**Kick-off: belt polisher for dished tank heads and tank shells**

Tank makers still polish heads and shells with hand grinders. They need one floor-standing machine that does both with abrasive belts. Plan on 40 machines a year.

**Heads.** They are elliptical, 700 to 900 mm across and at most a quarter of that deep, plus a 25 mm skirt. They lie open side up. The usual one is stainless, 770 mm across, 165 mm deep and 5 mm thick. The machine turns them at 0.5 to 5 rpm and carries 1,000 kg. A crane loads them, so the belt must lift 550 mm clear of the rim.

**Shells.** They turn on the shop's own rollers. The belt must work on a line 0.9 to 2.0 m above the floor, and its face must set 25 degrees either way.

**Polishing**
- Belts are 50 mm wide, from shop stock, and run at about 27 m/s.
- The pressing force is set between 50 and 200 N, and holds while the surface wanders 20 mm either way.
- Passes are up to 1.8 m long, at 0.5 to 25 mm/s.

**Safety**
- If the hoisting transmission fails, whatever hangs on it stops within 400 mm.
- An emergency stop takes both belts off the work and keeps them off.

**Site**
- The bay is 8 m long, 2.5 m wide and 3.3 m high, measured over all travel with doors closed.
- The floor takes anchors. The whole machine may weigh 2.6 t.
- Supplies are 380 V three-phase at 32 A, air at 6 bar, and a dust main for 80 mm hose.
- Expect grinding dust everywhere.

The layout, processes and suppliers are open.

The designer's answer:

**What the belt does to the machine**

At 200 N and a drag coefficient of 0.7, the belt drags with 140 N. On a 180 mm pulley that is 12.6 N m. A 4 kW two-pole motor gives 13 N m at 2,900 rpm, and the belt then runs at 27.3 m/s. That is only 3% to spare on a guessed coefficient, before belt losses, so the drag must be measured before release. If it is higher, the motor must be larger. These forces are small. The weight of the heads, carried far out, sizes the structure.

**One boom with a head at each end**

A portal over the work would straddle arms that sweep a 2,060 mm circle. In a 2.5 m bay that leaves 220 mm a side for its legs, and its beam blocks the crane. A travelling table needs nearly 3.9 m of floor for a 1.8 m pass, and does nothing for shells. I choose a column with a boom that slides through a carriage. The dish head hangs at one end and the shell head at the other.

The boom is a 220 x 140 x 8 mm box, 3,800 mm long, with 2,000 mm of travel. A 200 N push at 2.8 m overhang bends it about 0.2 mm.

Fully out, the estimated masses give (135 kg x 3.15 m + 245 kg x 0.9 m - 100 kg x 1.25 m) x 9.81 = 5.1 kN m. Rollers 640 mm apart turn that, with half the weight, into 10.3 kN on the worst one. Each roller has two 3205 bearings, good for 30 kN static.

The boom hangs 335 mm in front of the column's centre, so the base is set 190 mm forward.

**Hoisting 650 kg, and catching it**

Nine steel slabs of 37.3 kg run inside the column on two ropes. They leave about 3 kN for a 12B chain. The 0.55 kW motor, limited to 1.95 N m, gives 1.95 x 400 x 0.35 = 273 N m, or 6.0 kN on a 45.8 mm sprocket radius. Without the counterweight the load is 6.4 kN, and the same drive stalls. Its 4 N m brake then has at most 6.4 kN x 45.8 mm / 400 = 0.73 N m to hold. If one rope fails, the other carries the slabs' 3.3 kN; a 6 mm rope breaks at about 19.

If the chain goes slack, a pawl swings in and lands on blocks 275 mm apart. A rigid landing would be violent, so the pawl's plate slips under sprung bolts at about 24 kN. A fall of 3.1 kN x 0.275 m is 850 J, spent in 850 / (24,000 - 3,100) = 41 mm of the 80 mm slot.

**Feeding along 2 m of dust**

A long screw would lie open to grit. A module 3 rack with its teeth facing down sheds it. The 0.37 kW motor and 180:1 reducer give 55 N m, or 1.8 kN on the 30 mm pinion radius. The feed needs 140 N of belt drag and roughly 300 N of rolling resistance.

**Two hinges, because force and angle are separate jobs**

The dish head has a float hinge that sets the force and a tilt hinge that sets the angle.

- **Float:** a 63 mm cylinder pulls 1,680 N on at least 363 mm, or 610 N m. The weight on this hinge, about 115 kg at up to 0.36 m, asks for 406 N m. A spring carries part of it.
- **Tilt:** the same bore gives 385 N m as set up and 318 N m at its worst end. The weight, about 90 kg at up to 0.3 m, asks for 265 N m. While polishing, a spring-applied caliper holds 2.8 kN x 0.2 m = 560 N m, against 390 from weight, grinding force and belt drag.

The float swings the wheel down and toward the column, so it presses well on that side of the dish. On the far side it has a dead point. All passes therefore run on the column side.

The contact wheel is 100 mm across. The usual head's tightest inside radius is 160² / 380 = 67 mm, and the wheel with its belt needs 51. A 50 mm cylinder tensions the belt with 780 N at 4 bar, against an estimated 610 N from belt and work.

**The shell head**

The shell belt presses over a 180 mm wheel. A V-belt drives it, so the heavy motor can sit right above the rocker's hinge while the wheel reaches 483 mm out. The rocker's cylinder gives 990 N x 254 mm = 250 N m. What hangs beside the hinge, roughly 35 kg at 0.25 m, asks for 86. The whole head swivels 30 degrees either way in arc slots, and a jack screw holds it while the bolts are slack.

**Turning the dish**

A sealed slewing ring takes tipping loads that a centre spindle would need a deep housing for. The 0.75 kW motor, the 100:1 reducer and 96:18 teeth give about 730 N m and 5.4 rpm. A full 200 N snag at a 450 mm radius is 90 N m.

Four arms carry sliding posts with padded 45 degree seats. With 1,000 kg aboard, each post takes 2.45 kN down and, without friction, as much outward. Under a 900 mm head a fifth as deep the posts stand 264 mm outside the ring's bolt circle, and the outward push acts 208 mm above the hub. Spread evenly round that circle, 9,810 N x (264 + 208) mm on a section modulus of 43,600 mm³ is 106 MPa in the hub.

The posts have no clamps, which keeps loading quick. The price is that the belt must reverse for the knuckle and skirt, so that its drag holds the dish down. Run the other way it could lift the loose dish out, so the control lets the wheel in there only while a sensor on the belt motor's shaft shows the right direction. The shell head has the same motor, so one spare serves both. Belts with a lap joint may run one way only, so the shop's stock must be checked for joints that run both ways.

**Forty a year: plate, sections and welding**

Castings would need patterns for forty sets. Structure is S235 instead, laser-cut or sawn, then welded. Bearing seats and critical holes are machined after welding. Guards and console are DC01, nearly all of it 2 mm. Rails, flanged rollers, pinions and rack are C45, and all but the rack are hardened. Roller pins and hoist shafts are 42CrMo4. Motors, reducers, cylinders, slewing ring, chain and switches are bought.

**Cables, air and dust**

Two drag chains carry cables and air tubes, one from mast to carriage and one from carriage to boom. Dust leaves both heads through 80 mm hose and a duct on the boom. Wipers clean the boom's top rail. The console has foam seals, a filtered fan and a filtered outlet.

**Building and servicing it**

The base is levelled and the column bolted down. The carriage slides on from above, the counterweight is lowered in, and the head gear closes the top. The boom is craned onto the lower rollers, and the upper ones then go on singly. The heads are built on the bench and bolted to the boom's ends. A hatch in the column's back reaches the rope ends. A hinged guard door opens the upper part of the dish belt's run.

**Check against the brief**

*Heads*
- **700 to 900 mm across:** met for heads at least a fifth as deep as they are wide and up to 7 mm thick. The tightest, 700 mm across, then has an inside radius of 133² / 343 = 51.6 mm against the wheel's 51. Shallower or thicker ones can have a knuckle too tight for the wheel, so they are missed. The buyer must name the shallowest and the thickest, and a smaller wheel has to be sized for them, with more stroke in the tensioner. A 900 mm head clears the arms by about 18 mm. Quarter-depth heads over about 1,000 mm need packing.
- **1,000 kg:** not shown yet. Spread evenly round the hub, the load gives 106 MPa of the 235 that S235 bears, but the peaks beside the four arms have yet to be worked out. A proof load is still to be tested.
- **0.5 to 5 rpm:** top speed met at 5.4. The slow end is to be tested.
- **550 mm over the rim:** met, about 675 at the worst tilt and float.

*Shells*
- **0.9 to 2.0 m working height:** met with the head upright, where the wheel's underside reaches 804 to 2,239 mm, and swivelled 25 degrees one way, where it reaches 588 to 2,023 mm. The lift's range ends 935 mm up for that: 900 would end at 1,988, and the limit switch trips 20 mm before the buffer. Swivelled the other way the wheel reaches 1,034 to 2,469 mm, so the low end is missed. The control allows the lowest 400 mm of lift, below 1,204 mm with the head upright, only with the boom fully run out to the shell side, so passes along the shell are missed there. For low shells a block of the same weight must replace the dish head, which costs a changeover. Without the block the chain would lose 135 kg x 9.81 = 1.3 kN of its 3.1, and the catch could trip on the way down. The lift must reach 134 mm lower, with its stop and catch blocks. The stop must be back at its present height before the dish head is refitted. That head's wheel hangs only about 60 mm off the floor there, so in a fall it would hit the floor before a lower shock absorber is touched. Only a dummy plug in the dish head's socket may close that head's guard circuit and free boom and lift down there, where its wheel would hit the table or the floor.
- **25 degrees:** met, 30.

*Polishing*
- **Belt 50 mm wide, 27 m/s:** met up to the motor's 13 N m; whether 200 N stays within that depends on the measured drag. The shop must also say if it stocks the lengths, 2,280 and 1,380 mm. If not, the wheel centres must change.
- **50 to 200 N:** to be tested, mostly at 50 N, where cylinder friction matters.
- **20 mm wander either way:** the travel is there, at least 31 mm at the dish's centre with the arm plumb and 42 mm on the shell head. A steady force is missed on the dish head: over 20 mm at the centre its balance spring alone changes the force by 2.2 N/mm x 25 mm x 442 / 354 = 69 N. A proportional regulator, led by a sensor of the float's angle, must replace the hand-set one, and a test must show that it keeps up through the long tube from the console. On the shell head a steady force is to be tested.
- **1.8 m pass:** met at 2.0 m, apart from the low shell positions.
- **0.5 to 25 mm/s:** 25 met, at 51 Hz on level passes. Toward a dish's rim the lift has to follow the slope, at up to 25 mm/s on the skirt. A four-pole motor on 600:1 would manage only 11, so the lift has a two-pole one on 400:1, and 2,800 / 400 x 286 mm / 60 = 33 mm/s. The quicker ratio lies all in the first stage, 5:1, as the 80:1 worm behind it locks if the brake fails, when the tight chain wouldn't trip the catch. 0.5 is to be tested.

*Safety*
- **Stop within 400 mm:** 275 + 67 = 342 mm with the weakest slip setting, to be tested. In the last 77 mm of travel no block helps, and the lower stop takes up to 240 J. A rubber buffer 20 mm high would be too little, as even pressed flat it would have to average 240 / 0.02 + 3,100 = 15,100 N. A shock absorber with 50 mm of stroke stands there instead. It takes 240 + 3,100 x 0.05 = 395 J of its 600, at 7.9 kN on average, and fully pressed it leaves the parked dish head's wheel about 10 mm off the floor. That also needs a test.
- **Belts off at an emergency stop:** valves lift both heads and check valves hold them. To be tested.

*Site*
- **Bay:** met, about 7.2 x 2.2 m and 2.98 m high.
- **2.6 t:** met on an estimate of 2.3 t.
- **32 A:** met. The motors draw 19.9 A together, about 21 with controls.
- **6 bar air, 80 mm dust hose:** met, as the cylinder forces above need no more than 6 bar, and duct and hoses are 80 mm.
- **Grinding dust:** not shown. The column's rails have no wipers, and the chain and ropes at its top no cover. A trial in dust must settle whether both have to be added.
- **40 a year:** met. No piece needs a casting pattern or a mould of its own, apart from the simple ones for two rubber tyres.

The model that follows doesn't have the open changes yet: the wheel for shallow or thick heads, the lift's lower reach with its block and plug, and the float's regulator and sensor. It can't be released without them.

design.py (build123d, millimetres) builds the pieces and their assembly, and ends with product, the parts list, where each made piece names the folder of its shop programs. Its other words: bodies: what moves as one, the first standing still; joins: how the copies of a body hold; joints: a tree, each at 0 in the pose drawn; stops: copies that meet at the end of a range; loops: pins that close a linkage; couples: gears, screws, belts and cables; springs: their two ends; cables: drawn only; order: each copy with the way it comes from, and how far; show: about six seconds of the product at work; stands: false if it is held, hung or bolted down; mounted: what a wall, door or bench holds; beside: lies by the product; carries: the load of its use; yearly: how many are made in a year; spec: the ratings, loads, sizes and flows of such a product; drives: what moves each axis; tools: tool points with their payload. Part 1 of 7:

FILE: design.py
"""Column-and-boom belt polisher for dished heads and tank shells, with its turntable and console."""

import functools
import math

from build123d import *


# Sheet metal, stock sections and clearance holes
SHEET, BEND_R = 2, 2
LUG, PLATE = 15, 20  # the two usual plate thicknesses
CHANNEL_H, CHANNEL_W, CHANNEL_T = 80, 40, 5
CLEAR = {4: 4.5, 5: 5.5, 6: 6.6, 8: 9, 10: 11, 12: 13.5, 16: 17.5, 20: 22}
SHAFT_PRESS, SEAT_PRESS, BUSH_PRESS = 0.01, 0.01, 0.06  # bearing seats k5 and M7; a bush as sold, over its H7 hole
SINK_D, SINK_DOWN = 18.2, 0.14  # countersink for ISO 10642 M8, and how far the head lies below the face
JACK_LUG, JACK_H, JACK_GAP = (40, 38), 22, 15  # width and height of a lug, its M12 jack screw above the base, room before it

# Base and column; x and y are measured from the column's centre
COLUMN_X, COLUMN_Y = 2520, 555  # from the table's centre
BASE_L, BASE_W, BASE_AT = 1750, 1450, (-25, -190)
DECK_T, DECK_MARGIN = 12, 10
DECK_Z = CHANNEL_H + DECK_T
BASE_RIBS = (-520, -170, 180, 520)
ANCHOR_INSET = 90
FOOT_L, FOOT_W, FOOT_Y, FOOT_WINDOW = 500, 580, 25, 260
FOOT_BOLTS = [(x, FOOT_Y + y) for x in (-220, 220) for y in (-255, -85, 85, 255)] + [(x, FOOT_Y + y) for x in (-75, 75) for y in (-255, 255)]
COLUMN_L, COLUMN_W, WALL = 350, 380, 10
COLUMN_Z, COLUMN_TOP = DECK_Z + 2 * PLATE, 2850
WALL_TOP = COLUMN_TOP - PLATE
SIDE_X, INNER_X, FRONT_Y = COLUMN_L / 2, COLUMN_L / 2 - WALL, -COLUMN_W / 2
HATCH_W, HATCH_H, HATCH_Z, HATCH_LAP = 150, 300, 1450, 28
GUSSET = [(0, 0), (75, 0), (75, 125), (0, 200)]
RAIL_W, RAIL_H, RAIL_END = 40, 20, 40
LIFT_RAIL_Y, LIFT_RAIL_Z, LIFT_RAIL_L, LIFT_RAIL_SCREWS = 145, 160, 2560, 9
CATCH_W, CATCH_H, CATCH_Z, CATCH_PITCH, CATCHES = 100, 50, 785, 275, 7
LIFT_RANGE = (-500, 935)
STOP_L, STOP_OUT, STOP_H, STOP_SCREW_Y = 130, 50, 25, 52
BUFFER_D, BUFFER_H = 40, 20
ABSORBER_D, ABSORBER_H, ABSORBER_L, ABSORBER_STROKE = 33, 60, 140, 50  # on the lower stop: thread, height above the stop, body, stroke
SWITCH_T, SWITCH_Y, OVERRUN = 5, 22, 20  # a lift switch trips so far before its buffer
MAST, MAST_WALL, MAST_AT, MAST_TOP = 40, 5, (-280, 89), 1600
MAST_BOX_AT, CARRIAGE_BOX = (-290, 1470), (-340, 0)  # junction boxes
BOX_W, BOX_H, BOX_D, BOX_SCREWS, BOX_TAB_X = 110, 220, 80, 118, -10

# Head gear of the column: two ropes carry the counterweight, and an ISO 606 chain 12B-1 lifts the rest
CHAIN_PITCH, CHAIN_ROLLER, CHAIN_PIN, CHAIN_INNER = 19.05, 12.07, 5.8, 15.6
SPROCKET_TEETH, SPROCKET_D, SPROCKET_T, HUB_D, HUB_END, HUB_SCREW = 15, 100, 11, 54, 62, 18
CHAIN_R = CHAIN_PITCH / 2 / math.sin(math.pi / SPROCKET_TEETH)
CHAIN_Y, ROPE_X, ROPE_D = -280, 100, 6
SHEAVE_R, SHEAVE_W, GROOVE_R, GROOVE_DEPTH, GROOVE_ANGLE = 55, 20, 3.25, 9, 45  # 18 rope diameters, groove to DIN 15061
SHEAVE_BUSH, COLLAR_D, COLLAR_W, COLLAR_PLAY = (30.05, 34, 22, 42, 2), 45, 16, 0.2
ROPE_Y = round(CHAIN_Y + CHAIN_R - SHEAVE_R)
KEEPER_R, KEEPER_WALL, KEEPER_SCREWS = 56, 14, (45, 80)
SHAFT_D, SHAFT_END = 30, 180
IDLER_AT = (CHAIN_Y + CHAIN_R, 2830)
BLOCK_X, BLOCK_H, BLOCK_BOLTS, BLOCK_FOOT, INSERT_SCREW = 150, 42.9, 121, 17, 19.5  # UCP206
DRIVE_AT = (-SHEAVE_R, COLUMN_TOP + BLOCK_H)
CAP_PLAY, LEDGE, LEDGE_X = 2, 40, 125
CAP_BOLTS = [(x, LEDGE / 2 - FRONT_Y) for x in (-100, 0, 100)]
CAP_CHEEK_X, DRIVE_X = INNER_X - CAP_PLAY, SIDE_X + CAP_PLAY
IDLER_BUSH = (30, 34, 22, 42, 2)  # bore, seat, length, flange, its thickness
IDLER_GRIP = CAP_CHEEK_X + IDLER_BUSH[4] + 0.1
KEY_W, KEY_H, KEY_SEAT, KEY_TOP = 8, 7, 4, 3.3  # DIN 6885
KEYS = {"Key": 32, "Sprocket key": 63, "Reducer key": 100}  # lengths; at 275 N m the lift's two bear 111 and 71 MPa

# Counterweight
SLAB_L, SLAB_W, SLAB_T, SLABS, SHOE_T, SHOE_PLAY, WEIGHT_Z = 300, 320, 50, 9, 10, 1.5, 1500
WEIGHT_H = SLABS * SLAB_T + 2 * SHOE_T
TIE_L = WEIGHT_H + 45
EYE_R, EYE_WIRE, RING_NUT_EYE, EYE_BOLT_EYE, EYE_BOLT_L, EYE_BOLT_UP = 24.5, 7, 42, 33, 90, 35
TAIL_L, TAIL_BODY, TAIL_COILS, TAIL_LOOP = 190, (32, 168), 24, 22

# Worm reducers: centre distance, thickness, half width, worm radius, bolt, bolt holes
REDUCER_50 = dict(centres=50, thick=110, half=60, worm=11.5, bolt=8, holes=[(x, y) for x in (-48, 48) for y in (-28, 48)])
REDUCER_75 = dict(centres=75, thick=120, half=86, worm=15, bolt=10, holes=[(x, y) for x in (-70, 70) for y in (-45, 70)])
REDUCER_NECK, REDUCER_FLANGE = 44, 8
STUB_D, STUB_SHOULDER, PINION_W, HOLLOW_D, OUTPUT_HUB = 25, 21, 28, 28, 39
# IEC 71 B14 motors
B14_D, B14_BOLTS, B14_SPIGOT, SMALL_SHAFT, SMALL_D, SMALL_L, BRAKE_L = 105, 85, 70, 14, 132, 213, 55
ENCODER_D, ENCODER_L = 58, 35
# IEC 100L B3 motors
MOTOR_D, MOTOR_L, MOTOR_H, MOTOR_FOOT, MOTOR_FOOT_Y, MOTOR_SHAFT, MOTOR_SHAFT_L = 196, 312, 100, 13, 97, 28, 60
MOTOR_FEET = [(across, back) for across in (-80, 80) for back in (63, 203)]
SMALL_GLAND, MOTOR_GLAND = (0, 88, -150), (0, 126, -160)  # where the cables enter

# Carriage; x and y from the column's centre, z from the boom's centre
BOOM_Z = 1470
SADDLE_L, SADDLE_H, SADDLE_BACK = 766, 596, -210
SADDLE_FRONT = SADDLE_BACK - PLATE
ROLLER_D, ROLLER_FLANGE, ROLLER_W, ROLLER_PLAY = 80, 100, 52, 0.2
ROLLER_BEARING = (25, 52, 20.6)  # two 3205 to a roller: 30 kN static against 12 kN
PIN_D, PIN_NECK, PIN_COLLAR, PIN_FOOT, BOOM_PIN_NOSE, LIFT_PIN_NOSE = 25, 55, 90, 37, 32, 26
PIN_BOLTS, PIN_TAP, PIN_HOLE, NOSE_TAP = 60, 29, 20, 16  # four M16 keep the foot shut to 3,100 N m; the holes allow 2 mm of setting
BOOM_ROLLER_X, LIFT_ROLLER_Z = 320, 235
CHEEK_X, CHEEK_BACK, CHEEK_Z = SIDE_X + RAIL_H + 2, 135, (-125, 175)
FOLLOWER_D, FOLLOWER_W, FOLLOWER_STUD = 35, 18, 16  # KRE35
FOLLOWERS = [(side * (LIFT_RAIL_Y - RAIL_W / 2 - FOLLOWER_D / 2), z) for side in (-1, 1) for z in (-95, 145)]
ROPE_LUG_Z = 225
# Fall catch: the pawl sits on a plate that slips under four sprung bolts at 24 kN (16 to 32), so the 860 J of a fall
# from one block to the next are spent in 41 mm (67 at most). It trips when the chain pulls less than 880 N.
PAWL_AT, PAWL_PIN, PAWL_CHAIN_Z, PAWL_SPRING_Z, PAWL_SWING = (-260, 200), 20, 295, 270, 7
TOE_Z, TOE_W, TOE_H, PAWL_GAP, PAWL_LUG_T = 38, 24, 15, 16, 12
PAWL_SPRING_D, PAWL_WIRE, PAWL_COILS, PAWL_FREE, PAWL_POCKET, SLIP_POCKET = 11, 2, 16, 60, 38, 4
SLIP, SLIP_W, SLIP_Z, SLIP_T, SLIP_NOTCH = 80, 130, (60, 296), 12, 240
SLIP_BOLTS = [(x, z) for x in (-48, 48) for z in (160, 275)]
LINER, SPRING_PACK = (37, 13, 3), (34, 12.3, 4.8)  # outside, bore, height
SLIP_FRONT = SADDLE_FRONT - LINER[2] - SLIP_T
COVER_FRONT, COVER_EDGE, COVER_BACK, COVER_SCREWS = -369, 138, -25, (165, 270)
COVER_WINDOW = (60, 45, 215)  # width, height, z
WIPER_W, WIPER_H, WIPER_T, WIPER_SCREW = 56, 30, 5, (18, 20)
HOSE_GUIDE, HOSE_GUIDE_X = (124, 100, 40), -435  # outside, bore, height
SHELF_X, SHELF_Y, SHELF_SKIRT = (-420, -300), (-470, 0), 35
FEED_MODULE, FEED_TEETH, FEED_AT = 3, 20, (290, -60)
BUMPER_X, BUMPER_Z, BUMPER_L, BUMPER_H, BUMPER_T, SENSOR_X = 235, 72, 70, 36, 25, 265
SENSOR_HOLE, SENSOR_GAP, PAWL_WINDOW = 18.5, 3, (22, 258)
BACKLASH = 0.25

# Boom
BOOM_X, BOOM_Y, BOOM_L, BOOM_W, BOOM_H, BOOM_WALL, BOOM_R = 795, 220, 3800, 140, 220, 8, 16
BOOM_RANGE = (-1080, 920)  # the wheel spans the table's arms; the dust hose stays short of the carriage
BOOM_RAIL_X, BOOM_RAIL_L, BOOM_RAIL_SCREWS = 25, 3740, 13
BOOM_ROLLER_Z = BOOM_H / 2 + RAIL_H + ROLLER_D / 2
LIFT_ROLLER_X = SIDE_X + RAIL_H + ROLLER_D / 2
BOOM_PIN_REACH, LIFT_PIN_REACH = COLUMN_Y + SADDLE_FRONT - BOOM_Y, -LIFT_RAIL_Y - SADDLE_BACK
RACK, RACK_TEETH, RACK_SCREWS, RACK_LEAD = 30, 224, 10, 103  # the lead counts teeth before the pinion
RACK_PITCH = math.pi * FEED_MODULE
RACK_L = RACK_TEETH * RACK_PITCH
RACK_X = COLUMN_X + FEED_AT[0] - RACK_LEAD * RACK_PITCH - BOOM_X
RACK_Z, RACK_HOLE = FEED_AT[1] + FEED_MODULE * FEED_TEETH / 2, 16
BOOM_STOPS = (COLUMN_X - BOOM_X - BUMPER_X - BOOM_RANGE[1] - BUMPER_L / 2, COLUMN_X - BOOM_X + BUMPER_X - BOOM_RANGE[0] + BUMPER_L / 2)
BOOM_STOP_SCREW = 18
FLANGE_W, FLANGE_H, FLANGE_RIBS = 230, 250, (-88, 58)
FLANGE_BOLTS = [(y, z) for y in (-92, 92) for z in (-50, 25, 100)]
TRAY_X, TRAY_L, TRAY_Y, TRAY_H, TRAY_SCREW_Y, TRAY_SCREWS = 1405, 1340, (-139, -34), 25, -44, 4
DUCT_D, DUCT_X, DUCT_L, DUCT_Z, DUCT_SEAM = 80, 900, 2560, 62, 119
CLIP_T, CLIP_W, CLIP_TAIL, DUCT_CLIPS = 2, 30, 62, (1040, 1635, 2230, 2825)
DUCT_Y = -BOOM_W / 2 - CLIP_T - DUCT_D / 2
TEE_L, TEE_BRANCH, TEE_DROP = 185, 110, 105
HEAD_VALVES, VALVE_SCREWS = [(140, 52), (130, -45), (3690, 30), (3690, -55)], 34  # regulator and valve of each head
TENSION_SWITCHES, SENSOR_BOX_X, SENSOR_Y = (330, 3540), 205, 40  # on the boom's top
SENSOR_SOCKETS = [(x, y) for y in (6, -6) for x in (-14, 0, 14)]  # all six are used
TUBE_BLOCKS, TUBE_BLOCK_L, TUBE_BLOCK_H = (140, 3650), 52, 22
DRAG_W, DRAG_H, DRAG_PITCH, DRAG_SCREWS = 60, 26, 36, (22, 20)  # cable drag chains
DRAG_END_L, DRAG_END_H, DRAG_END_T, DRAG_END_IN, DRAG_END_SCREW = 50, 20, 4, 20, 15
BOOM_CLAMPS, TRAY_CLAMPS = (320, 680, 980, 1280, 2850, 3150, 3440), (2000, 2200, 2550)
COLUMN_CLAMPS, SADDLE_CLAMPS, SADDLE_CABLE_Z = (1100, 1800, 2150, 2500), (-170, 170), -108
FENCE_X, FENCE_Y, FENCE_T, FENCE_H = (300, 3500), -32, 3, 20
CLAMP_W, CLAMP_H, CLAMP_T, HOSE_CLIP_W = 36, 23, 1, 12
BOOM_DRAG_Y = 118
BOOM_DRAG = [(2145, 1785), (2235, 1785), (2560, 1728), (2930, 1715), (3300, 1755), (3440, 1766), (3500, 1741), (3525, 1681), (3500, 1624), (3440, 1600), (2700, 1600)]
LIFT_DRAG_Y, LIFT_DRAG_R, LIFT_DRAG_Z = -100, 75, (1500, 1020, 1520)  # carriage end, centre of the bend, mast end
MAST_END_Z = LIFT_DRAG_Z[2] - DRAG_END_IN

# ISO 15552 cylinders, with rear eyes MP6
BORE_50 = dict(bore=50, side=65, body=106, screws=46.5, collar=40, eye=27)
BORE_63 = dict(bore=63, side=75, body=121, screws=56.5, collar=45, eye=32)
CYL_CAP, CYL_ROD, CYL_NOSE, CYL_THREAD = 33, 20, 37, 32
CYL_EYE_W, CYL_CLEVIS, CYL_PIN, CYL_STAND, STUD_THREAD, STUD_HEX = 21, 64, 16, 60, 38, 32
CLEVIS_W, CLEVIS_SHANK, ELBOW_H, ELBOW_L, BLOCKER_H = 32, 26, 14, 18, 34
AIR = {"Float": dict(BORE_63, stroke=80, blocked=True), "Tilt": dict(BORE_63, stroke=160), "Rocker": dict(BORE_50, stroke=50, blocked=True), "Tension": dict(BORE_50, stroke=25)}
TENSION_OUT = 15

# Dish head: belt unit, measured from the motor's axis in the belt's plane
HEAD_AT, HEAD_TILT = (375, 0, 1350), 13
HEAD = Pos(*HEAD_AT) * Rot(0, HEAD_TILT, 0)
BELT_CENTRES, BELT_W, BELT_T = 920, 50, 1
PULLEY_D, PULLEY_W, PULLEY_CROWN, PULLEY_RIM, PULLEY_WEB, PULLEY_HUB = 180, 60, 1, 8, 10, 56
END_WASHER, WEDGE_WASHER = (40, 5), (16.6, 10.7, 2)
MOTOR_Y = 90  # the shaft's shoulder
GUARD_R, GUARD_DROP, GUARD_FRONT, GUARD_BACK = 146, 364, -48, 95
GUARD_SCREWS, GUARD_HINGES, GUARD_LATCHES = [(0, -150), (0, -330), (-110, -220)], (-90, -315), (-5, -340)
GUARD_EAR_Z, GUARD_EAR_SCREWS = (-290, -155), (-275, -225, -175)
LATCH_BACK, DOOR_GAP, LATCH_SWING, GUARD_SWING = 18, 0.5, 180, 120
GUARD_SWITCH, GUARD_TAB_Y, GUARD_TAB_T = (-120, -320), -25, 5
CRADLE_X, CRADLE_BACK, CRADLE_T, APRON_H = (-140, 165), 345, 15, 50
LEVER_Y, LEVER_W, LEVER_T, LEVER_TOP = 195, 50, 25, 88
YOKE_X, YOKE_Y, YOKE_T = (-230, -120), (140, 320), 12
ARM_W, ARM_D, ARM_WALL, ARM_R, ARM_END, ARM_MITRE = 80, 50, 8, 12, -730, 60
DISH_TUBE_CLAMP = (0, -420)  # on the arm, behind the belt
TILT_HINGE, TILT_PIN, TILT_SPRING = (245, 25), (-205, 165), (-145, 165)
TILT_RANGE, FLOAT_RANGE = (-32, 9), (-6, 6)
NOZZLE_AT, NOZZLE_LEAN, NOZZLE_L, NOZZLE_R = (212, GUARD_BACK - CLIP_T - DUCT_D / 2, -480), 8, 200, 65
# Dish head: hinges and cylinders, as x and z of the whole machine
HEAD_PLATE_X, HEAD_PLATE_Z = BOOM_X - 2 * PLATE, (1345, 1700)
SWING_X, SWING_Y, SWING_Z = 690, (110, 350), (1345, 1660)
FLOAT_HINGE, FLOAT_EYE, FLOAT_PIN, FLOAT_SPRING = (729, 1370), (418, 1710), (790, 1750), (397, 1798)
FLOAT_Y, TILT_Y, TILT_SPRING_Y = 140, 275, 166
HINGE_D, HINGE_BUSH, HINGE_GRIP, HINGE_GAP = 20, (20, 23, 21.5, 30, 1.5), 230, 2
HINGE_LUGS = (BOOM_Y - HINGE_GRIP / 2 + PLATE, BOOM_Y + HINGE_GRIP / 2)
SPRING_L, SPRING_D, SPRING_WIRE, SPRING_COILS, SPRING_BODY, SPRING_RISE, SPRING_OFF = 390, 32, 4, 38, (40, 250), 2.5, 18
SECTOR_R, SECTOR_T, SECTOR_ANGLES = (30, 215), 8, (-113, -30)  # tilt brake
CALIPER_R, CALIPER_ANGLE, CALIPER_BOLTS = 200, -60, [(45, -20), (45, 20)]

# Belt tensioner, measured from the small wheel's centre with z toward the cylinder
WHEEL_D, WHEEL_HUB, WHEEL_W, TYRE_EDGE, WHEEL_BEARING = 100, 84, 54, 1.5, (20, 47, 14)  # 6204
WHEEL_PRESS = 0.02  # P7 in a steel hub, for outer rings that turn
FORK_GAP, FORK_T, FORK_W, FORK_TOP, FORK_TIP, TRACK = 64, 8, 44, 88, -18, 4
AXLE_THREAD, AXLE_COLLAR, TRACK_BLOCK, TRACK_T, TRACK_LUG_Z, TRACK_SCREW_Y = 12, 27, 32, 12, 40, -47
BRACKET_Z, BRACKET_W, BRACKET_L, BRACKET_T = 150, 70, 150, 10
BRACKET_SCREWS = [(x, z) for x in (-22, 22) for z in (235, 280)]
GUIDE_D, GUIDE_X, GUIDE_Y, GUIDE_L, GUIDE_SEAT, GUIDE_BUSH = 16, 20, 60, 242, 15, (16, 18, 17, 24, 1)
GUIDES, ROD_WIPER = [(-GUIDE_X, GUIDE_Y), (GUIDE_X, GUIDE_Y)], (28, 16, 4)

# Shell head, measured from the centre of the boom's far end
SWIVEL_D, SWIVEL_SLOT_R, SWIVEL_BOLT, SWIVEL, PILOT_D = 340, 146, 33, 30, 40
SWIVEL_SCREW, SWIVEL_ROD_L, SWIVEL_DOWEL = (-42, 136), 320, (12, 50)
SWIVEL_NUT, SWIVEL_NUT_X, SWIVEL_FORK = 40, (-62, -1), (12.2, 21)  # square, ends, width and depth of its slot
SHELL_SHELF_X, SHELL_SHELF_Y, SHELL_SHELF_Z, SHELF_RIBS = 395, (-170, 80), -85, (0, -60)
ROCKER_HINGE, ROCKER_X, ROCKER_Y, ROCKER_RANGE = (-45, -25), (165, 400), (-170, 140), (-5, 5)
MOTOR_SLIDE, MOTOR_JACK_X = (-22, 28), 250  # 20 mm of centres to fit the V-belt and 26 to take it up
ROCKER_PIN, ROCKER_EYE, ROCKER_CYL_X = (215, 200), (215, -109), 175
SHELL_MOTOR, SHELL_SHOULDER, SHELL_WHEEL, SHELL_IDLER = (-45, 122), 408, (-528, -75), (-180, 235)
ROCKER_TOP = SHELL_MOTOR[1] - MOTOR_H
SHELL_BELT_X = ROCKER_X[1] - GUARD_BACK
SHELL_ARM = [(80, 0, 10), (40, 195, 50), (-305, 180, 20), (-435, 70, 10), (-455, 22, 20), (-610, -40, 58), (-562, -158, 58), (-230, -20)]
SHELL_ARM_SCREWS, ROCKER_END_SCREWS = [(-205, 10), (-192, 122)], (-95, 5, 60)
SHELL_TUBE_CLAMP = (62, 345)  # across and along the belt, from the idler
SHELL_WHEEL_D, SHELL_HUB_D = 180, 150
SPINDLE_BEARING, HOUSING_D, HOUSING_FLANGE, HOUSING_BOLTS, HOUSING_X = (30, 62, 16), 80, 120, 100, 345  # 6206
SPINDLE_SEAT, SPINDLE_TAP, GUARD_POST = HOUSING_X + 5, 28, (16, 10)
VEE_D, VEE_X, VEE_HUB, VEE_GUARD, VEE_POSTS = 100, 445, 44, (144, 72), (130, 400)  # SPA
SHELL_NOZZLE = (170, -315, SHELL_SHELF_Z + LUG - CLIP_T - DUCT_D / 2)

# Turntable
FRAME, FRAME_TURN = 1280, -2.5
PEDESTAL_D, PEDESTAL_WALL, PEDESTAL_H, SEAT_D, DRIVE_PLATE = 219, 8, 55, 250, 440
RING_Z, RING_H, RING_BORE, RING_RACE, RING_INNER_BOLTS, RING_OUTER_BOLTS, RING_BOLTS = 152, 45, 150, 240, 180, 300, 10
DISC_HUB, SEAT_BORE, HOLDING_HOLES = 400, 60, 100  # the last is a circle of four that hold a seat down for facing
RING_SINK, RING_HUB, SEAT_SPIGOT, DISC_RECESS, SEAT_PLAY = 13, 340, 3, 2, 0.1
TABLE_SWITCH, TABLE_SWITCH_Z, TABLE_SWITCH_IN = (40, 60, 90, 6), 135, 45  # its angle: length, legs, wall
TABLE_MODULE, RING_TEETH, TABLE_TEETH, DRIVE_ANGLE, PINION_ANGLE = 4, 96, 18, 225, -6
DISC_D, DISC_Z, RIM_T, RIM_H, RIB_R, RIB_H, RIB_T = 1300, RING_Z + RING_H + PLATE - DISC_RECESS, 5, 43, (290, 630), 22, 12
ARMS, ARM_ANGLE, ARM_SPAN, ARM_BOLTS, ARM_BOLT_Y = 4, 22, (215, 1010), (240, 520), 24
ARM_TOP = DISC_Z + CHANNEL_H
END_W, END_H, END_T, END_SCREW = 84, 44, 8, 27
STOP_R, SLIDE_L, SLIDE_W, SLIDE_T, SLIDE_BOLTS, STRIP_W, POST_T = 350, 90, 128, 12, (30, 50), 40, 20
HEEL_L, HEEL_W, HEEL_Y, PAD_L, PAD_T = 80, 6, 59, 56, 4
DISH_D, DISH_DEPTH, DISH_SKIRT, DISH_T, DISH_Z = 770, 165, 25, 5, 475  # an elliptical head; z of its tangent line

# Console, measured from its front left corner on the floor
CONSOLE_AT, CONSOLE_W, CONSOLE_D, CASTOR_H, CASTOR_INSET = (1880, -915), 680, 380, 50, 40
CONSOLE_SIDE = [(CONSOLE_D, CASTOR_H), (CONSOLE_D, 1100), (272, 1150), (104, 903), (-185, 812), (-185, 752), (0, 675), (0, CASTOR_H)]
DOOR_X, DOOR_Z, DOOR_LAP, DOOR_HINGES, DOOR_LOCK, DOOR_SWING = (35, 645), (125, 655), 12, (210, 565), (605, 385), 180
DOOR_SEAL, DOOR_FOAM = 4, 6  # squeezed and free
LID_SEAL, LID_FOAM = 2, 3  # squeezed and free
LID_X, LID_S, LID_LAP = (25, 655), (20, 280), 22  # across the console, and down the slope
BUTTON_HOLE, BUTTON_X, BUTTON_PITCH, BUTTON_ROWS = 22.3, 135, 90, (152, 215)
CLINCH_HOLE = 6.4
KEYPADS, KEYPAD_S, KEYPAD_W, KEYPAD_H, LAMP_X = (312, 400, 488), 78, 64, 52, 228
DESK_ROW, DESK_PITCH = 72, 93
DESK_VALVES, DESK_REGULATORS = [(x, -212) for x in (190, 380, 570)], [(x, -235) for x in (95, 285, 475)]  # float, tilt, rocker
GAUGE_AT, GAUGE_D, GAUGE_CASE, GAUGE_L = (95, -155), 68, 52, 30
VALVE_BODY, VALVE_BOLTS, VALVE_WINDOW, VALVE_PORTS = 62, 49, 44, 26
REGULATOR_BODY, REGULATOR_L, REGULATOR_NECK, REGULATOR_PORT_Z = 40, 45, 30, -25
AIR_PORT, ISOLATOR_L, BUTTON_L = 9.728, 70, 48  # ISO 228 G1/8; lengths behind the panel
AIR_BANK, AIR_BANK_Z, SILENCER_HOLE = (130, 240, 340, 440, 550), 1000, 14  # dump valve, three solenoid valves, pressure switch
OUTLET_AT = (190, 300)
FAN_AT, FAN_W, FAN_HOLE, FAN_SCREWS = (292, 987), 116, 88, 82.5
AIR_UNIT_AT, AIR_UNIT_SCREWS, ISOLATOR_AT = (112, 770), 25, (250, 760)
CONDUIT_GLANDS, TUBE_GLAND, CABLE_GLAND = [(335, 112), (285, 112)], (240, 112), (200, 112)
TUBE_BUNDLE_D = 15  # eight 4 mm air tubes in one sheath
MAINS_GLAND, AIR_GROMMET, GROMMET_HOLE, ISOLATOR_BLOCK = (560, 100), (-15, AIR_UNIT_AT[1]), 12, 52
EARTH_SCREW, SHELL_EARTH, DOOR_EARTH, SADDLE_EARTH, BOOM_EARTH, TABLE_EARTH = (450, 157), (450, 100), (90, 200), (-262, -70), (110, 42), -200
EARTH_FLANGE, TOOTHED_T = 2, 0.7
BOARD_X, BOARD_Z, BOARD_Y, BOARD_T, BOARD_INSET, FLOOR_T = (60, 620), (145, 635), 355, 5, 15, 3
INVERTERS, INVERTER_Z, INVERTER_SCREWS, DIN_ROWS, DIN_L = (130, 240, 350), 535, 80, (370, 215), 520
INVERTER_H, POST_D, POST_TAP, EARTH_LUG = 142, 16, 16, (20, 1)
DIN_DEVICES = {"Circuit breaker": (54, 82, 75), "Motor breaker": (45, 90, 85), "Contactor": (45, 78, 90), "Power supply": (40, 90, 100),
               "Safety relay": (23, 100, 110), "Controller": (130, 90, 80), "Terminal strip": (250, 56, 48),
               "Control breaker": (36, 82, 75)}  # width, height, depth
DIN_ORDER = (["Circuit breaker", *["Motor breaker"] * 2, *["Contactor"] * 5, "Power supply", "Safety relay"], ["Terminal strip", "Controller", "Control breaker", "Contactor"])

UP, DOWN, LEFT, RIGHT, FRONT, BACK = (0, 0, 1), (0, 0, -1), (-1, 0, 0), (1, 0, 0), (0, -1, 0), (0, 1, 0)
CUT = Mode.SUBTRACT
ON_FACE = (Align.CENTER, Align.CENTER, Align.MIN)


# ---------------------------------------------------------------- places and patterns

def facing(at, z, x=None):
    """The place at a point whose z points one way."""
    return Plane(origin=at, z_dir=z, x_dir=x).location


def xz(y, x=0, z=0):
    """For a plate drawn in x and z: it lies in front of y."""
    return facing((x, y, z), FRONT, RIGHT)


def yz(x, y=0, z=0):
    """For a plate drawn in y and z: it lies to the right of x."""
    return facing((x, y, z), RIGHT, BACK)


def polar(radius, angle, centre=(0, 0)):
    return centre[0] + radius * math.cos(math.radians(angle)), centre[1] + radius * math.sin(math.radians(angle))


def bolt_circle(d, count, start=0, centre=(0, 0)):
    return [polar(d / 2, start + 360 * k / count, centre) for k in range(count)]


def row(length, count, end=RAIL_END):
    return [end + k * (length - 2 * end) / (count - 1) for k in range(count)]


def rect(x0, x1, y0, y1, r=0):
    return [(x0, y0, r), (x1, y0, r), (x1, y1, r), (x0, y1, r)]


def centred(length, width, r=0, at=(0, 0)):
    return rect(at[0] - length / 2, at[0] + length / 2, at[1] - width / 2, at[1] + width / 2, r)


def on_head(point):
    """x and z in the whole machine of a point of the belt unit."""
    at = (HEAD * Pos(point[0], 0, point[1])).position
    return at.X, at.Z


def angle_of(a, b):
    return math.degrees(math.atan2(b[1] - a[1], b[0] - a[0]))


def slope(upper, lower):
    """A face of the console: x across it, -y down the slope, z outward."""
    return Pos(0, *upper) * Rot(angle_of(lower, upper), 0, 0)


FLOAT_SPRING_END = polar(SPRING_L, SPRING_RISE, FLOAT_SPRING)
TILT_SPRING_END = polar(SPRING_L, SPRING_RISE, on_head(TILT_SPRING))
TILT_EYE = (SWING_X - 25, 1550)
NOZZLE = Pos(*NOZZLE_AT) * Rot(0, NOZZLE_LEAN, 0)
NOZZLE_SCREW = (NOZZLE * Pos(-CLIP_TAIL, 0, -CLIP_W)).position
VEE_CENTRES, VEE_ANGLE = math.dist(SHELL_WHEEL, SHELL_MOTOR), angle_of(SHELL_WHEEL, SHELL_MOTOR)
VEE_GUARD_L = round(VEE_CENTRES + MOTOR_SLIDE[1])
CALIPER = xz(SWING_Y[1], *polar(CALIPER_R, CALIPER_ANGLE, on_head(TILT_HINGE))) * Rot(0, 0, CALIPER_ANGLE)
SHELL_CENTRES = math.dist(SHELL_WHEEL, SHELL_IDLER)
IDLER = Pos(SHELL_BELT_X, *SHELL_IDLER) * Rot(angle_of(SHELL_IDLER, SHELL_WHEEL) - 90, 0, 0) * Rot(0, 0, -90)
TABLE_CENTRES = TABLE_MODULE * (RING_TEETH + TABLE_TEETH) / 2
TABLE_DRIVE = Rot(0, 0, DRIVE_ANGLE) * Pos(*polar(TABLE_CENTRES, PINION_ANGLE), LUG + REDUCER_75["thick"] / 2) * Rot(180, 0, 0)
RING_STEP = 360 / RING_TEETH
RING_PHASE = DRIVE_ANGLE + PINION_ANGLE + (0.5 + PINION_ANGLE * TABLE_TEETH / 360) * RING_STEP  # where a tooth of the ring meshes
RING_ANGLE = RING_PHASE + round((ARM_ANGLE - FRAME_TURN - RING_PHASE) / RING_STEP) * RING_STEP
PANEL, DESK = slope(*CONSOLE_SIDE[2:4]), slope(*CONSOLE_SIDE[3:5])
LID_SCREWS = [(x, -s) for x in (LID_X[0] + 10, CONSOLE_W / 2, LID_X[1] - 10) for s in (LID_S[0] + 10, LID_S[1] - 10)]
PANEL_BUTTONS = [(BUTTON_X + k * BUTTON_PITCH, -s) for k in range(6) for s in BUTTON_ROWS]
DESK_SWITCHES = [(BUTTON_X + k * DESK_PITCH, -DESK_ROW) for k in range(6)]
BOARD_SCREWS = [(x, z) for x in (BOARD_X[0] + BOARD_INSET, BOARD_X[1] - BOARD_INSET) for z in (BOARD_Z[0] + BOARD_INSET, BOARD_Z[1] - BOARD_INSET)]
DIN_SCREWS = [(CONSOLE_W / 2 + side * (DIN_L / 2 - 8), z) for z in DIN_ROWS for side in (-1, 1)]
CASTORS = [(x, y) for x in (CASTOR_INSET, CONSOLE_W - CASTOR_INSET) for y in (CASTOR_INSET, CONSOLE_D - CASTOR_INSET)]


# ---------------------------------------------------------------- features

def outline(corners):
    """A closed sketch through corners (x, y) or (x, y, radius)."""
    area = sum(a[0] * b[1] - a[1] * b[0] for a, b in zip(corners, corners[1:] + corners[:1]))
    with BuildSketch(mode=Mode.PRIVATE) as sketch:
        Polygon(*[c[:2] for c in corners[::1 if area > 0 else -1]], align=None)
        for x, y, radius in (c for c in corners if len(c) == 3 and c[2]):
            fillet(sketch.vertices().sort_by_distance((x, y, 0))[0], radius)
    return sketch.sketch


def block(x0, x1, y0, y1, z0, z1, mode=Mode.ADD):
    with Locations(((x0 + x1) / 2, (y0 + y1) / 2, (z0 + z1) / 2)):
        Box(abs(x1 - x0), abs(y1 - y0), abs(z1 - z0), mode=mode)


def boss(d, length, *points, way=UP, mode=Mode.ADD):
    """Round bosses that start at the points."""
    with Locations(*[facing(point, way) for point in points]):
        Cylinder(d / 2, length, align=ON_FACE, mode=mode)


def drill(d, depth, *points, way=UP):
    boss(d, depth, *points, way=way, mode=CUT)


def pocket(d, depth, point, way):
    """A blind hole that ends in the drill's point."""
    with Locations(facing(point, way)):
        add(turned([(0, 0), (d, 0), (d, depth), (0, depth + 0.3 * d)]), mode=CUT)


def hexagon(across_flats, z0, z1, mode=Mode.ADD):
    extrude(Pos(0, 0, z0) * outline(bolt_circle(across_flats / math.cos(math.pi / 6), 6)), z1 - z0, mode=mode)


def turn(profile, mode=Mode.ADD):
    """Revolves a closed profile of (diameter, z) about z."""
    revolve(Plane.XZ * outline([(p[0] / 2, *p[1:]) for p in profile]), Axis.Z, mode=mode)


def keyway(bore, z0, z1):
    block(0, bore / 2 + KEY_TOP, -KEY_W / 2, KEY_W / 2, z0, z1, CUT)


def key_seat(d, z, length):
    with BuildSketch(Plane((d / 2 - KEY_SEAT, 0, z), UP, RIGHT), mode=Mode.PRIVATE) as seat:
        SlotOverall(length, KEY_W)
    extrude(seat.sketch, KEY_H, mode=CUT)


def plate(corners, thick, holes=None, windows=()):
    """A flat piece on z = 0; holes: {diameter: centres}."""
    with BuildPart() as piece:
        with BuildSketch():
            add(outline(corners))
            for window in windows:
                add(outline(window), mode=CUT)
            for d, centres in (holes or {}).items():
                with Locations(*centres):
                    Circle(d / 2, mode=CUT)
        extrude(amount=thick)
    return piece.part


def round_plate(d, thick, holes):
    with BuildPart() as piece:
        with BuildSketch():
            Circle(d / 2)
            for hole, centres in holes.items():
                with Locations(*centres):
                    Circle(hole / 2, mode=CUT)
        extrude(amount=thick)
    return piece.part


def turned(profile):
    with BuildPart() as piece:
        turn(profile)
    return piece.part


def tube(d, bore, z0, z1):
    return turned([(bore, z0), (d, z0), (d, z1), (bore, z1)])


def fold_line(points):
    """The section of a bent sheet whose outer face follows the points, turning left at each."""
    line = [Vector(*p) for p in points]
    normals = [(b - a).normalized().rotate(Axis.Z, 90) for a, b in zip(line, line[1:])]
    shifts = [normals[0], *[(a + b) / (1 + a.dot(b)) for a, b in zip(normals, normals[1:])], normals[-1]]
    bent = [0, *[1] * (len(line) - 2), 0]
    outer = [(p.X, p.Y, (BEND_R + SHEET) * k) for p, k in zip(line, bent)]
    inner = [(p.X + s.X * SHEET, p.Y + s.Y * SHEET, BEND_R * k) for p, s, k in zip(line, shifts, bent)]
    return outline(outer + inner[::-1])


def gear_outline(module, teeth):
    """Involute teeth at 20 degrees, one of them on +x."""
    pitch = module * teeth / 2
    base, root, tip = pitch * math.cos(math.radians(20)), pitch - 1.25 * module, pitch + module

    def half_angle(r):
        rolled = [math.tan(a) - a for a in (math.radians(20), math.acos(min(base / r, 1)))]
        return math.degrees((math.pi * module / 2 - BACKLASH) / 2 / pitch + rolled[0] - rolled[1])

    foot = half_angle(root) * max(base, root) / root
    with BuildLine(mode=Mode.PRIVATE) as tooth:
        for side in (-1, 1):
            flank = [polar(r, side * half_angle(r)) for r in (max(base, root), pitch, tip)]
            ThreePointArc(*flank)
            if root < base:
                Line(polar(root, side * foot), flank[0])
        ThreePointArc(*[polar(tip, side * half_angle(tip)) for side in (-1, 0, 1)])
        ThreePointArc(*[polar(root, a) for a in (foot, 180 / teeth, 360 / teeth - foot)])
    return Face(Wire([edge.rotate(Axis.Z, 360 * k / teeth) for k in range(teeth) for edge in tooth.edges()]))


def belt_outline(r1, r2, centres):
    """All that lies inside a belt round a wheel at the origin and one on +x."""
    lean = math.degrees(math.acos((r1 - r2) / centres))
    with BuildSketch(mode=Mode.PRIVATE) as sketch:
        with BuildLine():
            ThreePointArc(polar(r1, lean), (-r1, 0), polar(r1, -lean))
            ThreePointArc(polar(r2, lean, (centres, 0)), (centres + r2, 0), polar(r2, -lean, (centres, 0)))
            for side in (-lean, lean):
                Line(polar(r1, side), polar(r2, side, (centres, 0)))
        make_face()
    return sketch.sketch


def channel(length, mitred=False, holes=()):
    """Channel along x with its back on z = 0; a mitred one is measured over its flange tips."""
    half, inner = CHANNEL_H / 2, CHANNEL_H / 2 - CHANNEL_T
    back = length / 2 - CHANNEL_W * mitred
    with BuildPart() as piece:
        extrude(Plane.XZ * outline([(-back, 0), (back, 0), (length / 2, CHANNEL_W), (-length / 2, CHANNEL_W)]), half, both=True)
        block(-length, length, -inner, inner, CHANNEL_T, CHANNEL_W, CUT)
        for x, side in holes:
            drill(CLEAR[10], CHANNEL_T, (x, side * inner, ARM_BOLT_Y), way=(0, side, 0))
    return piece.part


def rail(length, screws):
    with BuildPart() as piece:
        block(0, length, -RAIL_W / 2, RAIL_W / 2, 0, RAIL_H)
        with Locations(*[(x, 0, RAIL_H) for x in row(length, screws)]):
            CounterSinkHole(CLEAR[8] / 2, SINK_D / 2, counter_sink_angle=90)
    return piece.part


# ---------------------------------------------------------------- base and column

def make_base_long_channel():
    return channel(BASE_L, mitred=True)


def make_base_short_channel():
    return channel(BASE_W, mitred=True)


def make_base_rib():
    return channel(BASE_W - 2 * CHANNEL_W)


def make_base_deck():
    anchors = [c[:2] for c in centred(BASE_L - 2 * ANCHOR_INSET, BASE_W - 2 * ANCHOR_INSET, at=BASE_AT)]  # for M20 floor anchors
    return plate(centred(BASE_L - 2 * DECK_MARGIN, BASE_W - 2 * DECK_MARGIN, 5, BASE_AT), DECK_T, {CLEAR[20]: anchors + FOOT_BOLTS})


def make_base_pad():
    return plate(centred(FOOT_L + 10, FOOT_W + 10, 10, (0, FOOT_Y)), PLATE, {20: FOOT_BOLTS}, [centred(FOOT_WINDOW, FOOT_WINDOW, 30)])


def make_column_foot():
    return plate(centred(FOOT_L, FOOT_W, 10, (0, FOOT_Y)), PLATE, {CLEAR[20]: FOOT_BOLTS}, [centred(FOOT_WINDOW, FOOT_WINDOW, 30)])


LIFT_STOPS = (BOOM_Z + CHEEK_Z[0] + LIFT_RANGE[0] - ABSORBER_H - STOP_H / 2, BOOM_Z + CHEEK_Z[1] + LIFT_RANGE[1] + BUFFER_H + STOP_H / 2)
LIFT_RAIL_HOLES = [(y, LIFT_RAIL_Z + z) for y in (-LIFT_RAIL_Y, LIFT_RAIL_Y) for z in row(LIFT_RAIL_L, LIFT_RAIL_SCREWS)]
LIFT_STOP_HOLES = [(y, z) for y in (-STOP_SCREW_Y, STOP_SCREW_Y) for z in LIFT_STOPS]
HATCH_SCREWS = [c[:2] for c in centred(HATCH_W + HATCH_LAP, HATCH_H, at=(0, HATCH_Z))]
SWITCH_Z = [STOP_H / 2 + high + OVERRUN for high in (ABSORBER_H, BUFFER_H)]  # from the lower and the upper stop


def make_column_left_wall():
    return plate(rect(FRONT_Y, -FRONT_Y, COLUMN_Z, WALL_TOP), WALL, {8: LIFT_RAIL_HOLES})


def make_column_right_wall():
    return plate(rect(FRONT_Y, -FRONT_Y, COLUMN_Z, WALL_TOP), WALL, {8: LIFT_RAIL_HOLES, 10: LIFT_STOP_HOLES})


def make_column_back_wall():
    """The hatch opens on the rope ends and the chain's tail."""
    holes = {5: [(0, z) for z in COLUMN_CLAMPS], 6: HATCH_SCREWS}
    return plate(rect(-INNER_X, INNER_X, COLUMN_Z, WALL_TOP), WALL, holes, [centred(HATCH_W, HATCH_H, 40, (0, HATCH_Z))])


def make_column_hatch():
    return plate(centred(HATCH_W + 2 * HATCH_LAP, HATCH_H + 2 * HATCH_LAP, 10, (0, HATCH_Z)), SHEET, {CLEAR[6]: HATCH_SCREWS})


def make_cap_ledge():
    return plate(rect(-LEDGE_X, LEDGE_X, -FRONT_Y, LEDGE - FRONT_Y), PLATE, {12: CAP_BOLTS})


def make_column_front_wall():
    """Notched for the cap's cheeks, the sheaves and the sprocket."""
    notches = [centred(2 * (PLATE + 2 * CAP_PLAY), 110, 0, (side * INNER_X, WALL_TOP)) for side in (-1, 1)]
    notches += [centred(40, 110, 5, (x, WALL_TOP)) for x in (-ROPE_X, 0, ROPE_X)]
    return plate(rect(-INNER_X, INNER_X, COLUMN_Z, WALL_TOP), WALL, windows=notches)


def make_column_gusset():
    return plate(GUSSET, WALL)


def make_catch_block():
    return plate(centred(CATCH_W, CATCH_H, 2), LUG)


def make_column_rail():
    return rail(LIFT_RAIL_L, LIFT_RAIL_SCREWS)


def lift_stop(thread_d):
    """Its back is on x = 0; its tapped hole carries a shock absorber or a rubber buffer."""
    with BuildPart() as piece:
        block(0, STOP_OUT, -STOP_L / 2, STOP_L / 2, -STOP_H / 2, STOP_H / 2)
        drill(CLEAR[10], STOP_OUT, (0, -STOP_SCREW_Y, 0), (0, STOP_SCREW_Y, 0), way=RIGHT)
        drill(thread_d, STOP_H, (CHEEK_X + LUG / 2 - SIDE_X, 0, -STOP_H / 2))
    return piece.part


def make_lower_lift_stop():
    return lift_stop(ABSORBER_D)


def make_upper_lift_stop():
    return lift_stop(8)


def switch_plate(high):
    """Holds a limit switch beside the path of the saddle's cheek."""
    corners = [(-STOP_L / 2, -STOP_H / 2, 3), (STOP_L / 2, -STOP_H / 2, 3), (STOP_L / 2, STOP_H / 2), (SWITCH_Y + 18, high + 18, 10), (SWITCH_Y - 18, high + 18, 10), (-STOP_L / 2, STOP_H / 2)]
    return plate(corners, SWITCH_T, {CLEAR[10]: [(-STOP_SCREW_Y, 0), (STOP_SCREW_Y, 0)], SENSOR_HOLE: [(SWITCH_Y, high)]})


def make_lower_switch_plate():
    return switch_plate(SWITCH_Z[0])


def make_upper_switch_plate():
    return switch_plate(SWITCH_Z[1])


def make_cable_mast():
    with BuildPart() as piece:
        with BuildSketch(Plane.XY.offset(DECK_Z)):
            RectangleRounded(MAST, MAST, 2 * MAST_WALL)
            RectangleRounded(MAST - 2 * MAST_WALL, MAST - 2 * MAST_WALL, MAST_WALL, mode=CUT)
        extrude(amount=MAST_TOP - DECK_Z)
        drill(5, MAST_WALL, *[(0, MAST / 2, MAST_BOX_AT[1] + z) for z in (-BOX_SCREWS, BOX_SCREWS)], way=FRONT)
        drill(5, MAST_WALL, *[(0, -MAST / 2, MAST_END_Z + z) for z in (-DRAG_END_SCREW, DRAG_END_SCREW)], way=BACK)
    return piece.part


def make_column_cap():
    bolts = [(x, DRIVE_AT[0] + y) for x in (-BLOCK_X, BLOCK_X) for y in (-BLOCK_BOLTS / 2, BLOCK_BOLTS / 2)]
    wheels = [rect(-125, 125, FRONT_Y - 20, FRONT_Y + 30, 10), rect(-120, 120, -110, 25, 10)]
    holes = {14: bolts, CLEAR[12]: CAP_BOLTS, 8: [(0, y) for y in KEEPER_SCREWS]}
    half = [(DRIVE_X, FRONT_Y), (DRIVE_X, -FRONT_Y), (LEDGE_X, -FRONT_Y), (LEDGE_X, LEDGE - FRONT_Y)]
    return plate(half + [(-x, y) for x, y in half[::-1]], PLATE, holes, wheels)


def make_chain_keeper():
    """Arches 2 mm over the links on the drive sprocket, so that they cannot climb the teeth."""
    (y, z), reach, end = DRIVE_AT, KEEPER_R + KEEPER_WALL, KEEPER_SCREWS[1] + 15
    corners = [(y + KEEPER_R, COLUMN_TOP), (end, COLUMN_TOP), (end, COLUMN_TOP + PLATE), (y + reach, COLUMN_TOP + PLATE, 10), (y + reach, z + reach, reach - 5), (y, z + reach), (y, z), (y + KEEPER_R, z)]
    with BuildPart() as piece:
        add(plate(corners, PLATE, {2 * KEEPER_R: [DRIVE_AT]}))
        drill(CLEAR[8], PLATE, *[(screw, COLUMN_TOP, PLATE / 2) for screw in KEEPER_SCREWS], way=BACK)
    return piece.part


def make_cap_cheek():
    y, z = IDLER_AT
    corners = [(y - 32, WALL_TOP - 50, 30), (165, WALL_TOP - 50, 10), (165, WALL_TOP), (FRONT_Y - 2, WALL_TOP), (FRONT_Y - 2, z + 32, 20), (y - 32, z + 32, 30)]
    return plate(corners, PLATE, {IDLER_BUSH[1]: [IDLER_AT]})


def make_lift_drive_plate():
    return plate(rect(-88, 88, -110, 88, 12), LUG, {80: [(0, 0)], 10: REDUCER_75["holes"]})


def idler_shaft_profile():
    d = SHAFT_D - 0.05
    half = [(d, IDLER_GRIP), (28.6, IDLER_GRIP), (28.6, IDLER_GRIP + 1.6), (d, IDLER_GRIP + 1.6), (d, IDLER_GRIP + 6), (d - 2, IDLER_GRIP + 7), (0, IDLER_GRIP + 7)]  # DIN 471 grooves
    return [(x, -z) for x, z in half[::-1]] + half


def make_idler_shaft():
    return turned(idler_shaft_profile())


LIFT_KEYS = [(SHAFT_D, 28, KEYS["Sprocket key"]), (HOLLOW_D, DRIVE_X + LUG + REDUCER_75["thick"] / 2, KEYS["Reducer key"])]


def lift_shaft_profile():
    step, end = DRIVE_X + LUG, DRIVE_X + LUG + REDUCER_75["thick"]
    return [(0, -SHAFT_END), (SHAFT_D - 2, -SHAFT_END), (SHAFT_D, 1 - SHAFT_END), (SHAFT_D, step), (HOLLOW_D, step), (HOLLOW_D, end - 1), (HOLLOW_D - 2, end), (0, end)]


def make_lift_shaft():
    with BuildPart() as piece:
        turn(lift_shaft_profile())
        for seat in LIFT_KEYS:
            key_seat(*seat)
    return piece.part


SHEAVE_ROOT = 2 * SHEAVE_R - ROPE_D
SHEAVE_D = SHEAVE_ROOT + 2 * GROOVE_DEPTH


def sheave_profile():
    return sleeve_profile(SHEAVE_D, SHEAVE_BUSH[1], SHEAVE_W)


def make_rope_sheave():
    flank = math.radians(GROOVE_ANGLE / 2)
    apex = SHEAVE_ROOT + 2 * GROOVE_R * (1 - 1 / math.sin(flank))
    mouth = (SHEAVE_D + 2 - apex) / 2 * math.tan(flank)
    with BuildPart() as piece:
        turn(sheave_profile())
        turn([(apex, SHEAVE_W / 2, GROOVE_R), (SHEAVE_D + 2, SHEAVE_W / 2 - mouth), (SHEAVE_D + 2, SHEAVE_W / 2 + mouth)], CUT)
    return piece.part


TIES = [(x, 0) for x in (-ROPE_X, 0, ROPE_X)]


def make_counterweight_slab():
    return plate(centred(SLAB_L, SLAB_W, 15), SLAB_T, {CLEAR[16]: TIES})


def make_counterweight_shoe():
    """Its lands slide on the column's walls, clear of the screws there."""
    length, width = COLUMN_L - 2 * (WALL + SHOE_PLAY), COLUMN_W - 2 * (WALL + SHOE_PLAY)
    reliefs = [centred(20, span, 5, (side * length / 2, y)) for side in (-1, 1) for y, span in ((-LIFT_RAIL_Y, 24), (0, 140), (LIFT_RAIL_Y, 24))]
    reliefs += [centred(200, 20, 5, (0, side * width / 2)) for side in (-1, 1)]
    return plate(centred(length, width, 15), SHOE_T, {16.2: TIES}, reliefs)


# ---------------------------------------------------------------- carriage

BOOM_ROLLERS = [(x, z) for x in (-BOOM_ROLLER_X, BOOM_ROLLER_X) for z in (-BOOM_ROLLER_Z, BOOM_ROLLER_Z)]
LIFT_ROLLERS = [(x, z) for x in (-LIFT_ROLLER_X, LIFT_ROLLER_X) for z in (-LIFT_ROLLER_Z, LIFT_ROLLER_Z)]
FEED_BOLTS = [(FEED_AT[0] + x, FEED_AT[1] - y) for x, y in REDUCER_50["holes"]]
WIPER_Y, WIPER_Z = BOOM_Y - COLUMN_Y, BOOM_H / 2 + RAIL_H


def make_saddle():
    pins = [hole for at in BOOM_ROLLERS + LIFT_ROLLERS for hole in bolt_circle(PIN_BOLTS, 4, 45, at)]
    box = [(CARRIAGE_BOX[0] - BOX_TAB_X, CARRIAGE_BOX[1] + z) for z in (-BOX_SCREWS, BOX_SCREWS)]
    clamps = [(x, SADDLE_CABLE_Z) for x in SADDLE_CLAMPS]
    holes = {PIN_HOLE: pins, 12: SLIP_BOLTS, 40: [FEED_AT], 8: FEED_BOLTS, SENSOR_HOLE: [(-SENSOR_X, BUMPER_Z), (SENSOR_X, BUMPER_Z)], 5: box + clamps}
    with BuildPart() as piece:
        add(plate(centred(SADDLE_L, SADDLE_H, 10), PLATE, holes, [rect(-11, 11, *PAWL_WINDOW, 2)]))
        for side in (-1, 1):
            drill(6, 18, *[(side * SADDLE_L / 2, up * z, PLATE / 2) for z in COVER_SCREWS for up in (-1, 1)], way=(-side, 0, 0))
    return piece.part


def make_saddle_cheek():
    return plate(rect(SADDLE_BACK, CHEEK_BACK, *CHEEK_Z), LUG, {FOLLOWER_STUD + 4: FOLLOWERS})


def make_saddle_bumper():
    return plate(centred(BUMPER_L, BUMPER_H, 2), BUMPER_T)


def make_rope_lug():
    return plate([(-24, SADDLE_FRONT), (-24, ROPE_Y - 24, 20), (24, ROPE_Y - 24, 20), (24, SADDLE_FRONT)], PLATE, {CLEAR[16]: [(0, ROPE_Y)]})


def make_jack_lug():
    """Its base lies at -y from the screw."""
    half, top = JACK_LUG[0] / 2, JACK_LUG[1] - JACK_H
    return plate([(-half, -JACK_H), (half, -JACK_H), (half, top, 10), (-half, top, 10)], PLATE, {12: [(0, 0)]})

def make_slip_plate():
    """In service the bolts stand at the upper ends of its slots."""
    with BuildPart() as piece:
        with BuildSketch():
            add(outline(rect(-SLIP_W / 2, SLIP_W / 2, *SLIP_Z, 5)))
            add(outline(rect(-PAWL_GAP / 2, PAWL_GAP / 2, 0, SLIP_NOTCH)), mode=CUT)
            with Locations(*[(x, z - SLIP / 2) for x, z in SLIP_BOLTS]):
                SlotCenterToCenter(SLIP, CLEAR[12], rotation=90, mode=CUT)
        extrude(amount=SLIP_T)
        pocket(PAWL_SPRING_D + 0.5, SLIP_POCKET, (0, PAWL_SPRING_Z, SLIP_T), DOWN)
    return piece.part


def make_pawl_lug():
    y, z = PAWL_AT
    return plate([(SLIP_FRONT, z - 60), (y - 26, z - 22, 20), (y - 26, z + 26, 20), (SLIP_FRONT, z + 55)], PAWL_LUG_T, {PAWL_PIN: [PAWL_AT]})


def make_catch_pawl():
    """The chain holds its heel on the slip plate; let go, its toe swings against the column and lands flat on a catch block."""
    landed = [(FRONT_Y - TOE_W, TOE_Z), (FRONT_Y, TOE_Z), (FRONT_Y, TOE_Z + TOE_H)]
    toe = [polar(math.dist(PAWL_AT, at), angle_of(PAWL_AT, at) - PAWL_SWING, PAWL_AT) for at in landed]
    (y, z), top = PAWL_AT, PAWL_CHAIN_Z + 19
    heel = [(SLIP_FRONT - 3, z + 30), (SLIP_FRONT, PAWL_SPRING_Z - 15), (SLIP_FRONT, PAWL_SPRING_Z + 20)]
    corners = [*heel, (y - 5, top, 5), (CHAIN_Y - 19, top, 18), (CHAIN_Y - 19, PAWL_SPRING_Z - 15, 10), (y - 23, z - 5, 15), *toe, (y + 22, z + 10, 10)]
    with BuildPart() as piece:
        add(plate(corners, LUG, {PAWL_PIN: [PAWL_AT], CYL_PIN: [(CHAIN_Y, PAWL_CHAIN_Z)]}))
        pocket(PAWL_SPRING_D + 0.5, PAWL_POCKET, (SLIP_FRONT, PAWL_SPRING_Z, LUG / 2), LEFT)
    return piece.part


def make_pawl_spring():
    """Drawn as the sleeve that its coils fill."""
    return tube(PAWL_SPRING_D, PAWL_SPRING_D - 2 * PAWL_WIRE, 0, PAWL_POCKET + SLIP_POCKET)


def roller_profile():
    seat, width = ROLLER_BEARING[1] - SEAT_PRESS, 2 * ROLLER_BEARING[2]
    half, tread = ROLLER_W / 2, RAIL_W / 2 + ROLLER_PLAY
    flange = [(ROLLER_D, tread), (ROLLER_FLANGE, tread), (ROLLER_FLANGE, half - 1), (ROLLER_FLANGE - 2, half)]
    groove = [(seat, width / 2 + 2.15), (55, width / 2 + 2.15), (55, width / 2), (seat, width / 2)]  # DIN 472
    return [(45, -half), *[(d, -z) for d, z in flange[::-1]], *flange, (seat + 2, half), (seat, half - 1), *groove, (seat, -width / 2), (45, -width / 2)]


def make_flanged_roller():
    return turned(roller_profile())


def pin_profile(reach, nose):
    """From the saddle's face at z = 0 out to the roller, whose middle is at reach."""
    near, far = reach - ROLLER_BEARING[2], reach + ROLLER_BEARING[2]
    d, shoulder, end = PIN_D + SHAFT_PRESS, reach - ROLLER_W / 2 - 2, reach + nose
    neck = [(PIN_NECK, PIN_FOOT), (PIN_NECK, shoulder)] * (shoulder > PIN_FOOT)
    groove = [(d, far), (23.9, far), (23.9, far + 1.3), (d, far + 1.3)]  # DIN 471
    return [(0, 0), (PIN_COLLAR, 0), (PIN_COLLAR, PIN_FOOT - 1), (PIN_COLLAR - 2, PIN_FOOT), *neck, (32, shoulder), (32, near), (d, near), *groove, (d, end - 1), (PIN_D - 2, end), (0, end)]


def roller_pin(reach, nose):
    with BuildPart() as piece:
        turn(pin_profile(reach, nose))
        drill(16, PIN_TAP, *[(x, y, 0) for x, y in bolt_circle(PIN_BOLTS, 4, 45)])
    return piece.part


def make_boom_roller_pin():
    with BuildPart() as piece:
        add(roller_pin(BOOM_PIN_REACH, BOOM_PIN_NOSE))
        drill(6, NOSE_TAP, (0, 0, BOOM_PIN_REACH + BOOM_PIN_NOSE), way=DOWN)  # for the cover's screw
    return piece.part


def make_lift_roller_pin():
    return roller_pin(LIFT_PIN_REACH, LIFT_PIN_NOSE)
